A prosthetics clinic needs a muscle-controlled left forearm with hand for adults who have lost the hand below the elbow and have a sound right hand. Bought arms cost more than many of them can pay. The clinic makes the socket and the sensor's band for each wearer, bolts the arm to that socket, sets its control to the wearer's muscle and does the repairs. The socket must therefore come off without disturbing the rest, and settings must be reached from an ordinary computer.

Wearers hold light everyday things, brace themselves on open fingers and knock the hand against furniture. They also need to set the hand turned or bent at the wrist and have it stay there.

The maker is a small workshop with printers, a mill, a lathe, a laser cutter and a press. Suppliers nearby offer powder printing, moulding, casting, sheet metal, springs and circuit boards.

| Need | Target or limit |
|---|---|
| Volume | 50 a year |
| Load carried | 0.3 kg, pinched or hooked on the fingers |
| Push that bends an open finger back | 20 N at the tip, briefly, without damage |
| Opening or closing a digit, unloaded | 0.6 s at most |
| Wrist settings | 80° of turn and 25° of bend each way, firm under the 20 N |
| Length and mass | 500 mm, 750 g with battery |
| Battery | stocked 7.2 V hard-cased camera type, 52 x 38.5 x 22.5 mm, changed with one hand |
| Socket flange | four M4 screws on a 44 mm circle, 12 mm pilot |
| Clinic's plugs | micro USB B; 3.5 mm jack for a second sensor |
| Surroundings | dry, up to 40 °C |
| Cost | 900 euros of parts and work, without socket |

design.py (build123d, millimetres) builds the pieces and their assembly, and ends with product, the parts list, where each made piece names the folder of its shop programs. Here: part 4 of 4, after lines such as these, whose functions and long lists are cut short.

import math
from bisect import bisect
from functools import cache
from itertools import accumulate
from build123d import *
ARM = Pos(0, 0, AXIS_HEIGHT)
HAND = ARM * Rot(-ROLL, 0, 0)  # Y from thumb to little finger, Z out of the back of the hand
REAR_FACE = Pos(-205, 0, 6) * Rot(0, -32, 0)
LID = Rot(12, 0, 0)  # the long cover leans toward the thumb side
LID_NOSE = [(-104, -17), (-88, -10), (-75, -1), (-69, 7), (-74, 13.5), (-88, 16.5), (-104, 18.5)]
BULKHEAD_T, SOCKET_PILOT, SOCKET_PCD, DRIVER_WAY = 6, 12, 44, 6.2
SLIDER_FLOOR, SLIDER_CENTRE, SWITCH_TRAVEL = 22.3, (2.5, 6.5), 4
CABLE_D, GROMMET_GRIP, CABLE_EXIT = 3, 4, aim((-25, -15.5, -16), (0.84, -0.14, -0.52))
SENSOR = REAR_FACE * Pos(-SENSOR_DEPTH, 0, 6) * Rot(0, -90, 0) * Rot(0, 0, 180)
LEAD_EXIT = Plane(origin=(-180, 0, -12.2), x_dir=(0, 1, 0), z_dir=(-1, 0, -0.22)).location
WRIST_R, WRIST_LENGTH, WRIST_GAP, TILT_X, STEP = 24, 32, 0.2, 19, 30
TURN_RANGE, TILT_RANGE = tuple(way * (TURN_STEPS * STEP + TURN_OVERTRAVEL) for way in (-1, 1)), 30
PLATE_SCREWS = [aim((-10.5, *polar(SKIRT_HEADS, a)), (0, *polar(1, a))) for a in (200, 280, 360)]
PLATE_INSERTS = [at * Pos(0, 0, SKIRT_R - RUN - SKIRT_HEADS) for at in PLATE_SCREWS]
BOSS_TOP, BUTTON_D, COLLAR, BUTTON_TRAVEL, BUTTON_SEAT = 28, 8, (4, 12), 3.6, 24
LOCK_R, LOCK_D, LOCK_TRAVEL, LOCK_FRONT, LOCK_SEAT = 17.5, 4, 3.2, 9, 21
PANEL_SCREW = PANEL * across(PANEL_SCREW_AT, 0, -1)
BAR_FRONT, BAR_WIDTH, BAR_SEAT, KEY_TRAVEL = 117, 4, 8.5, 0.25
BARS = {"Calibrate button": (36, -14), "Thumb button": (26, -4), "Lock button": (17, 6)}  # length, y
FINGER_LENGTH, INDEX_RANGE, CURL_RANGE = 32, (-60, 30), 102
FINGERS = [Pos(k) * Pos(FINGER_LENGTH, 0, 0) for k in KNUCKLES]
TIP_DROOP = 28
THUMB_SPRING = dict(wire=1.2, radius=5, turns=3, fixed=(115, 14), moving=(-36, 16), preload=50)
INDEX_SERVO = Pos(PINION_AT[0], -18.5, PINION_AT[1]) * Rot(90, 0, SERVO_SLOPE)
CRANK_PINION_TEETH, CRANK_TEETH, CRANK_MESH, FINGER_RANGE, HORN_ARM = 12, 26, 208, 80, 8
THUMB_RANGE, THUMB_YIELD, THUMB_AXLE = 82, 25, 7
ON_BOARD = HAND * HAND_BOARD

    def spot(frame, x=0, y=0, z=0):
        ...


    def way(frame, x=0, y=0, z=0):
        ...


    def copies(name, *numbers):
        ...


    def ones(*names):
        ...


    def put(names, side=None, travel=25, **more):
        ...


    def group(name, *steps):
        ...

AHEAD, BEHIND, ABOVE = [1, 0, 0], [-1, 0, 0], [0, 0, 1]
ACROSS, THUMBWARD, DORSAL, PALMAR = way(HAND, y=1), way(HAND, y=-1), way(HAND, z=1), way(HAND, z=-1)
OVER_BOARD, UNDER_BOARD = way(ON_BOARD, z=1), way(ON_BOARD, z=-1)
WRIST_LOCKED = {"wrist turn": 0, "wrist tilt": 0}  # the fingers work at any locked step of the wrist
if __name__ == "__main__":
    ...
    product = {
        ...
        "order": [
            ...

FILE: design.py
            group("thumb tip", put("Thumb tip-1"), put("Thumb shell-1", PALMAR), put(copies("Thumb screw", 2, 3), PALMAR), put("Thumb pad-1", DORSAL)),
            group("thumb", put("Thumb base-1"), put(ones("Thumb servo", "Thumb servo shaft"), BEHIND, 35), put("Servo screw-3", BEHIND), put("Micro horn-1", BEHIND),
                  put("Thumb spring-1", ACROSS), put("@thumb tip", way(HAND * Rot(0, -THUMB_SPRING["moving"][0], 0), x=1), 35),
                  put("Hinge cap-1", THUMBWARD), put("Thumb screw-1", ACROSS)),
            group("crank", put("Crank-1"), put("Drive rod-1", THUMBWARD), put("Crank pin-1", THUMBWARD)),
            group("finger servo", put(ones("Finger servo", "Finger servo shaft")), put("Stub horn-1", ACROSS), put("Crank pinion-1", ACROSS), put("Horn screw-1", ACROSS)),
            group("index servo", put(ones("Index servo", "Index servo shaft")), put(copies("Servo eyelet", 1, 2, 3), THUMBWARD)),
            group("hand board", put("Hand board-1"), *[put([f"Key switch-{k}", f"Key plunger-{k}"], OVER_BOARD) for k in (1, 2, 3)],
                  put(ones("Sensor jack", "Supply jack"), UNDER_BOARD), put("Controller-1", UNDER_BOARD)),
            group("back cover", put("Back cover-1"), put(ones(*BARS), UNDER_BOARD, 45),
                  put("@hand board", path=[way(HAND, y=2.5), way(ON_BOARD, z=-50)]), put(copies("Board screw", 1, 2, 3, 4), UNDER_BOARD, 40)),
            group("index plate", put("Index plate-1"), *[put(f"Plate insert-{k}", way(at, z=1)) for k, at in enumerate(PLATE_INSERTS, 1)]),
            group("hand", put("Palm frame-1"), put("Neck-1", BEHIND), put(copies("Neck screw", 1, 2), BEHIND),
                  put("@finger servo", DORSAL, 50), put(copies("Servo screw", 1, 2), THUMBWARD, 50),
                  put("@index servo", way(HAND * INDEX_SERVO, y=1), 60), put(copies("Lug screw", 1, 2, 3), THUMBWARD, 40),
                  put("@crank", path=[way(HAND * INDEX_SERVO, x=2.3, y=0.3), way(HAND * INDEX_SERVO, y=60)]), put("Crank axle-1", THUMBWARD, 70),
                  put("@three fingers", path=[way(HAND, 3, 0, 3), way(HAND, z=60)]), put(copies("Knuckle washer", 1, 2, 3), DORSAL),
                  put(copies("Knuckle screw", 1, 2, 3), DORSAL), put("Rod pin-1", ACROSS),
                  put("@thumb", THUMBWARD, 35), put("Thumb pin-1", AHEAD, 40), put("Horn screw-2", BEHIND, 40),
                  put("Standard horn-1", THUMBWARD), put("Pinion-1", THUMBWARD), put("Pinion screw-1", THUMBWARD),
                  put("@index", THUMBWARD, 35), put("Knuckle cap-1", THUMBWARD), put(copies("Cap screw", 1, 2), DORSAL),
                  put("Side cover-1", THUMBWARD), put(copies("Side screw", 1, 2), way(HAND * INDEX_SERVO, y=-1), 12),
                  put("Palm cover-1", PALMAR, 50), put(copies("Cover screw", 4, 5), PALMAR),
                  put("@back cover", DORSAL, 70), put("Cover screw-1", way(HAND * PANEL_SCREW, z=1)), put(copies("Cover screw", 2, 3), ACROSS),
                  put("Wrist thumb half-1", THUMBWARD, 45), put("Wrist bolt-1", ACROSS), put("Tilt button-1", ACROSS, 70), put("Tilt spring-1", ACROSS),
                  put("Wrist finger half-1", ACROSS, 45), put(copies("Wrist screw", 1, 2), ACROSS, 35), put("Turn spring-1", BEHIND, 30), put("Turn slider-1", BEHIND),
                  put("@index plate", BEHIND, 30), put("Wrist washer-1", BEHIND), put("Wrist nut-1", BEHIND)),
            group("power board", put("Power board-1"), put(["Battery contacts-1", *copies("Contact leaf", 1, 2, 3)], ABOVE), put(ones("Power switch", "Switch lever"), ABOVE)),
            group("cradle", put("Battery cradle-1"), put("@power board", path=[[0, 0, 2], [45, 0, 0]]), put(copies("Fitting screw", 3, 4), ABOVE), put("Eject spring-1", BEHIND, 45)),
            group("rear", put("Forearm rear-1"), put(copies("Socket insert", 1, 2, 3, 4), way(REAR_FACE, x=-1)), put("Lead grommet-1", way(LEAD_EXIT, z=1))),
            group("sensor", put("Sensor holder-1"), put("Sensor board-1", way(SENSOR, z=1)), put("Sensor foam-1", way(SENSOR, z=1)),
                  put("Sensor clamp-1", way(SENSOR, z=1)), put(copies("Clamp screw", 1, 2), way(SENSOR, z=-1))),
            put("Forearm front-1"), put("Grommet-1", path=[way(CABLE_EXIT, z=11), [0, -25, -8]]),
            put("@cradle", BEHIND, 95), put(copies("Fitting screw", 1, 2), ABOVE, 50), put("Power slider-1", [0, -1, 0]), put("Slider screw-1", BEHIND, 80),
            put("@rear", BEHIND, 40), put(copies("Forearm screw", 1, 2, 3, 4), BEHIND, 100),
            put("@sensor", way(SENSOR, z=1)), put(copies("Fitting screw", 5, 6), way(SENSOR, z=1)),
            put("Rear end-1", way(REAR_FACE, x=-1)), put(copies("End screw", 1, 2, 3), way(REAR_FACE, x=1), 70),
            put("@hand", AHEAD), *[put(f"Plate screw-{k}", way(at, z=1)) for k, at in enumerate(PLATE_SCREWS, 1)], put("Supply plug-1", THUMBWARD),
            put("Battery-1", path=[[-41, 0, 0], way(LID, z=60)]),
            put("Long cover-1", path=[[-5, 0, 0], way(LID, z=50)], turn={"at": spot(ARM * LID, *LID_NOSE[3], 29), "axis": way(LID, y=1), "angle": 10}),
        ],
        "show": [
            {"move": {"power": SWITCH_TRAVEL}, "seconds": 0.3},
            {"move": {"index knuckle": INDEX_RANGE[0]}, "seconds": 0.6},
            {"move": {"thumb button": KEY_TRAVEL}, "seconds": 0.2},
            {"move": {"thumb button": 0, "thumb swing": THUMB_RANGE}, "seconds": 0.6},
            {"move": {**WRIST_LOCKED, "three fingers": FINGER_RANGE, "index knuckle": INDEX_RANGE[1], "index middle joint": 70}, "seconds": 0.9},
            {"move": {**WRIST_LOCKED, "three fingers": 0, "index knuckle": INDEX_RANGE[0], "index middle joint": 0}, "seconds": 0.8},
            {"move": {"thumb swing": 0, "turn lock": LOCK_TRAVEL, "tilt lock": BUTTON_TRAVEL}, "seconds": 0.6},
            {"move": {"wrist turn": 2 * STEP, "wrist tilt": -TILT_RANGE}, "seconds": 0.9},
            {"move": {"wrist turn": 0, "wrist tilt": 0}, "seconds": 0.9},
            {"move": {"index knuckle": 0, "turn lock": 0, "tilt lock": 0}, "seconds": 0.7},
        ],
        "spec": {"size": [450, None, None], "grams": 650, "volts": 7.2,  # the mass is an estimate
                 "mates": [["Forearm rear-1", f"PCD {SOCKET_PCD}"]],
                 "loads": [{"on": "Outer section-1", "newtons": 20, "way": DORSAL, "at": spot(HAND * FINGERS[0] * Rot(0, TIP_DROOP, 0), 38)}]},
    }
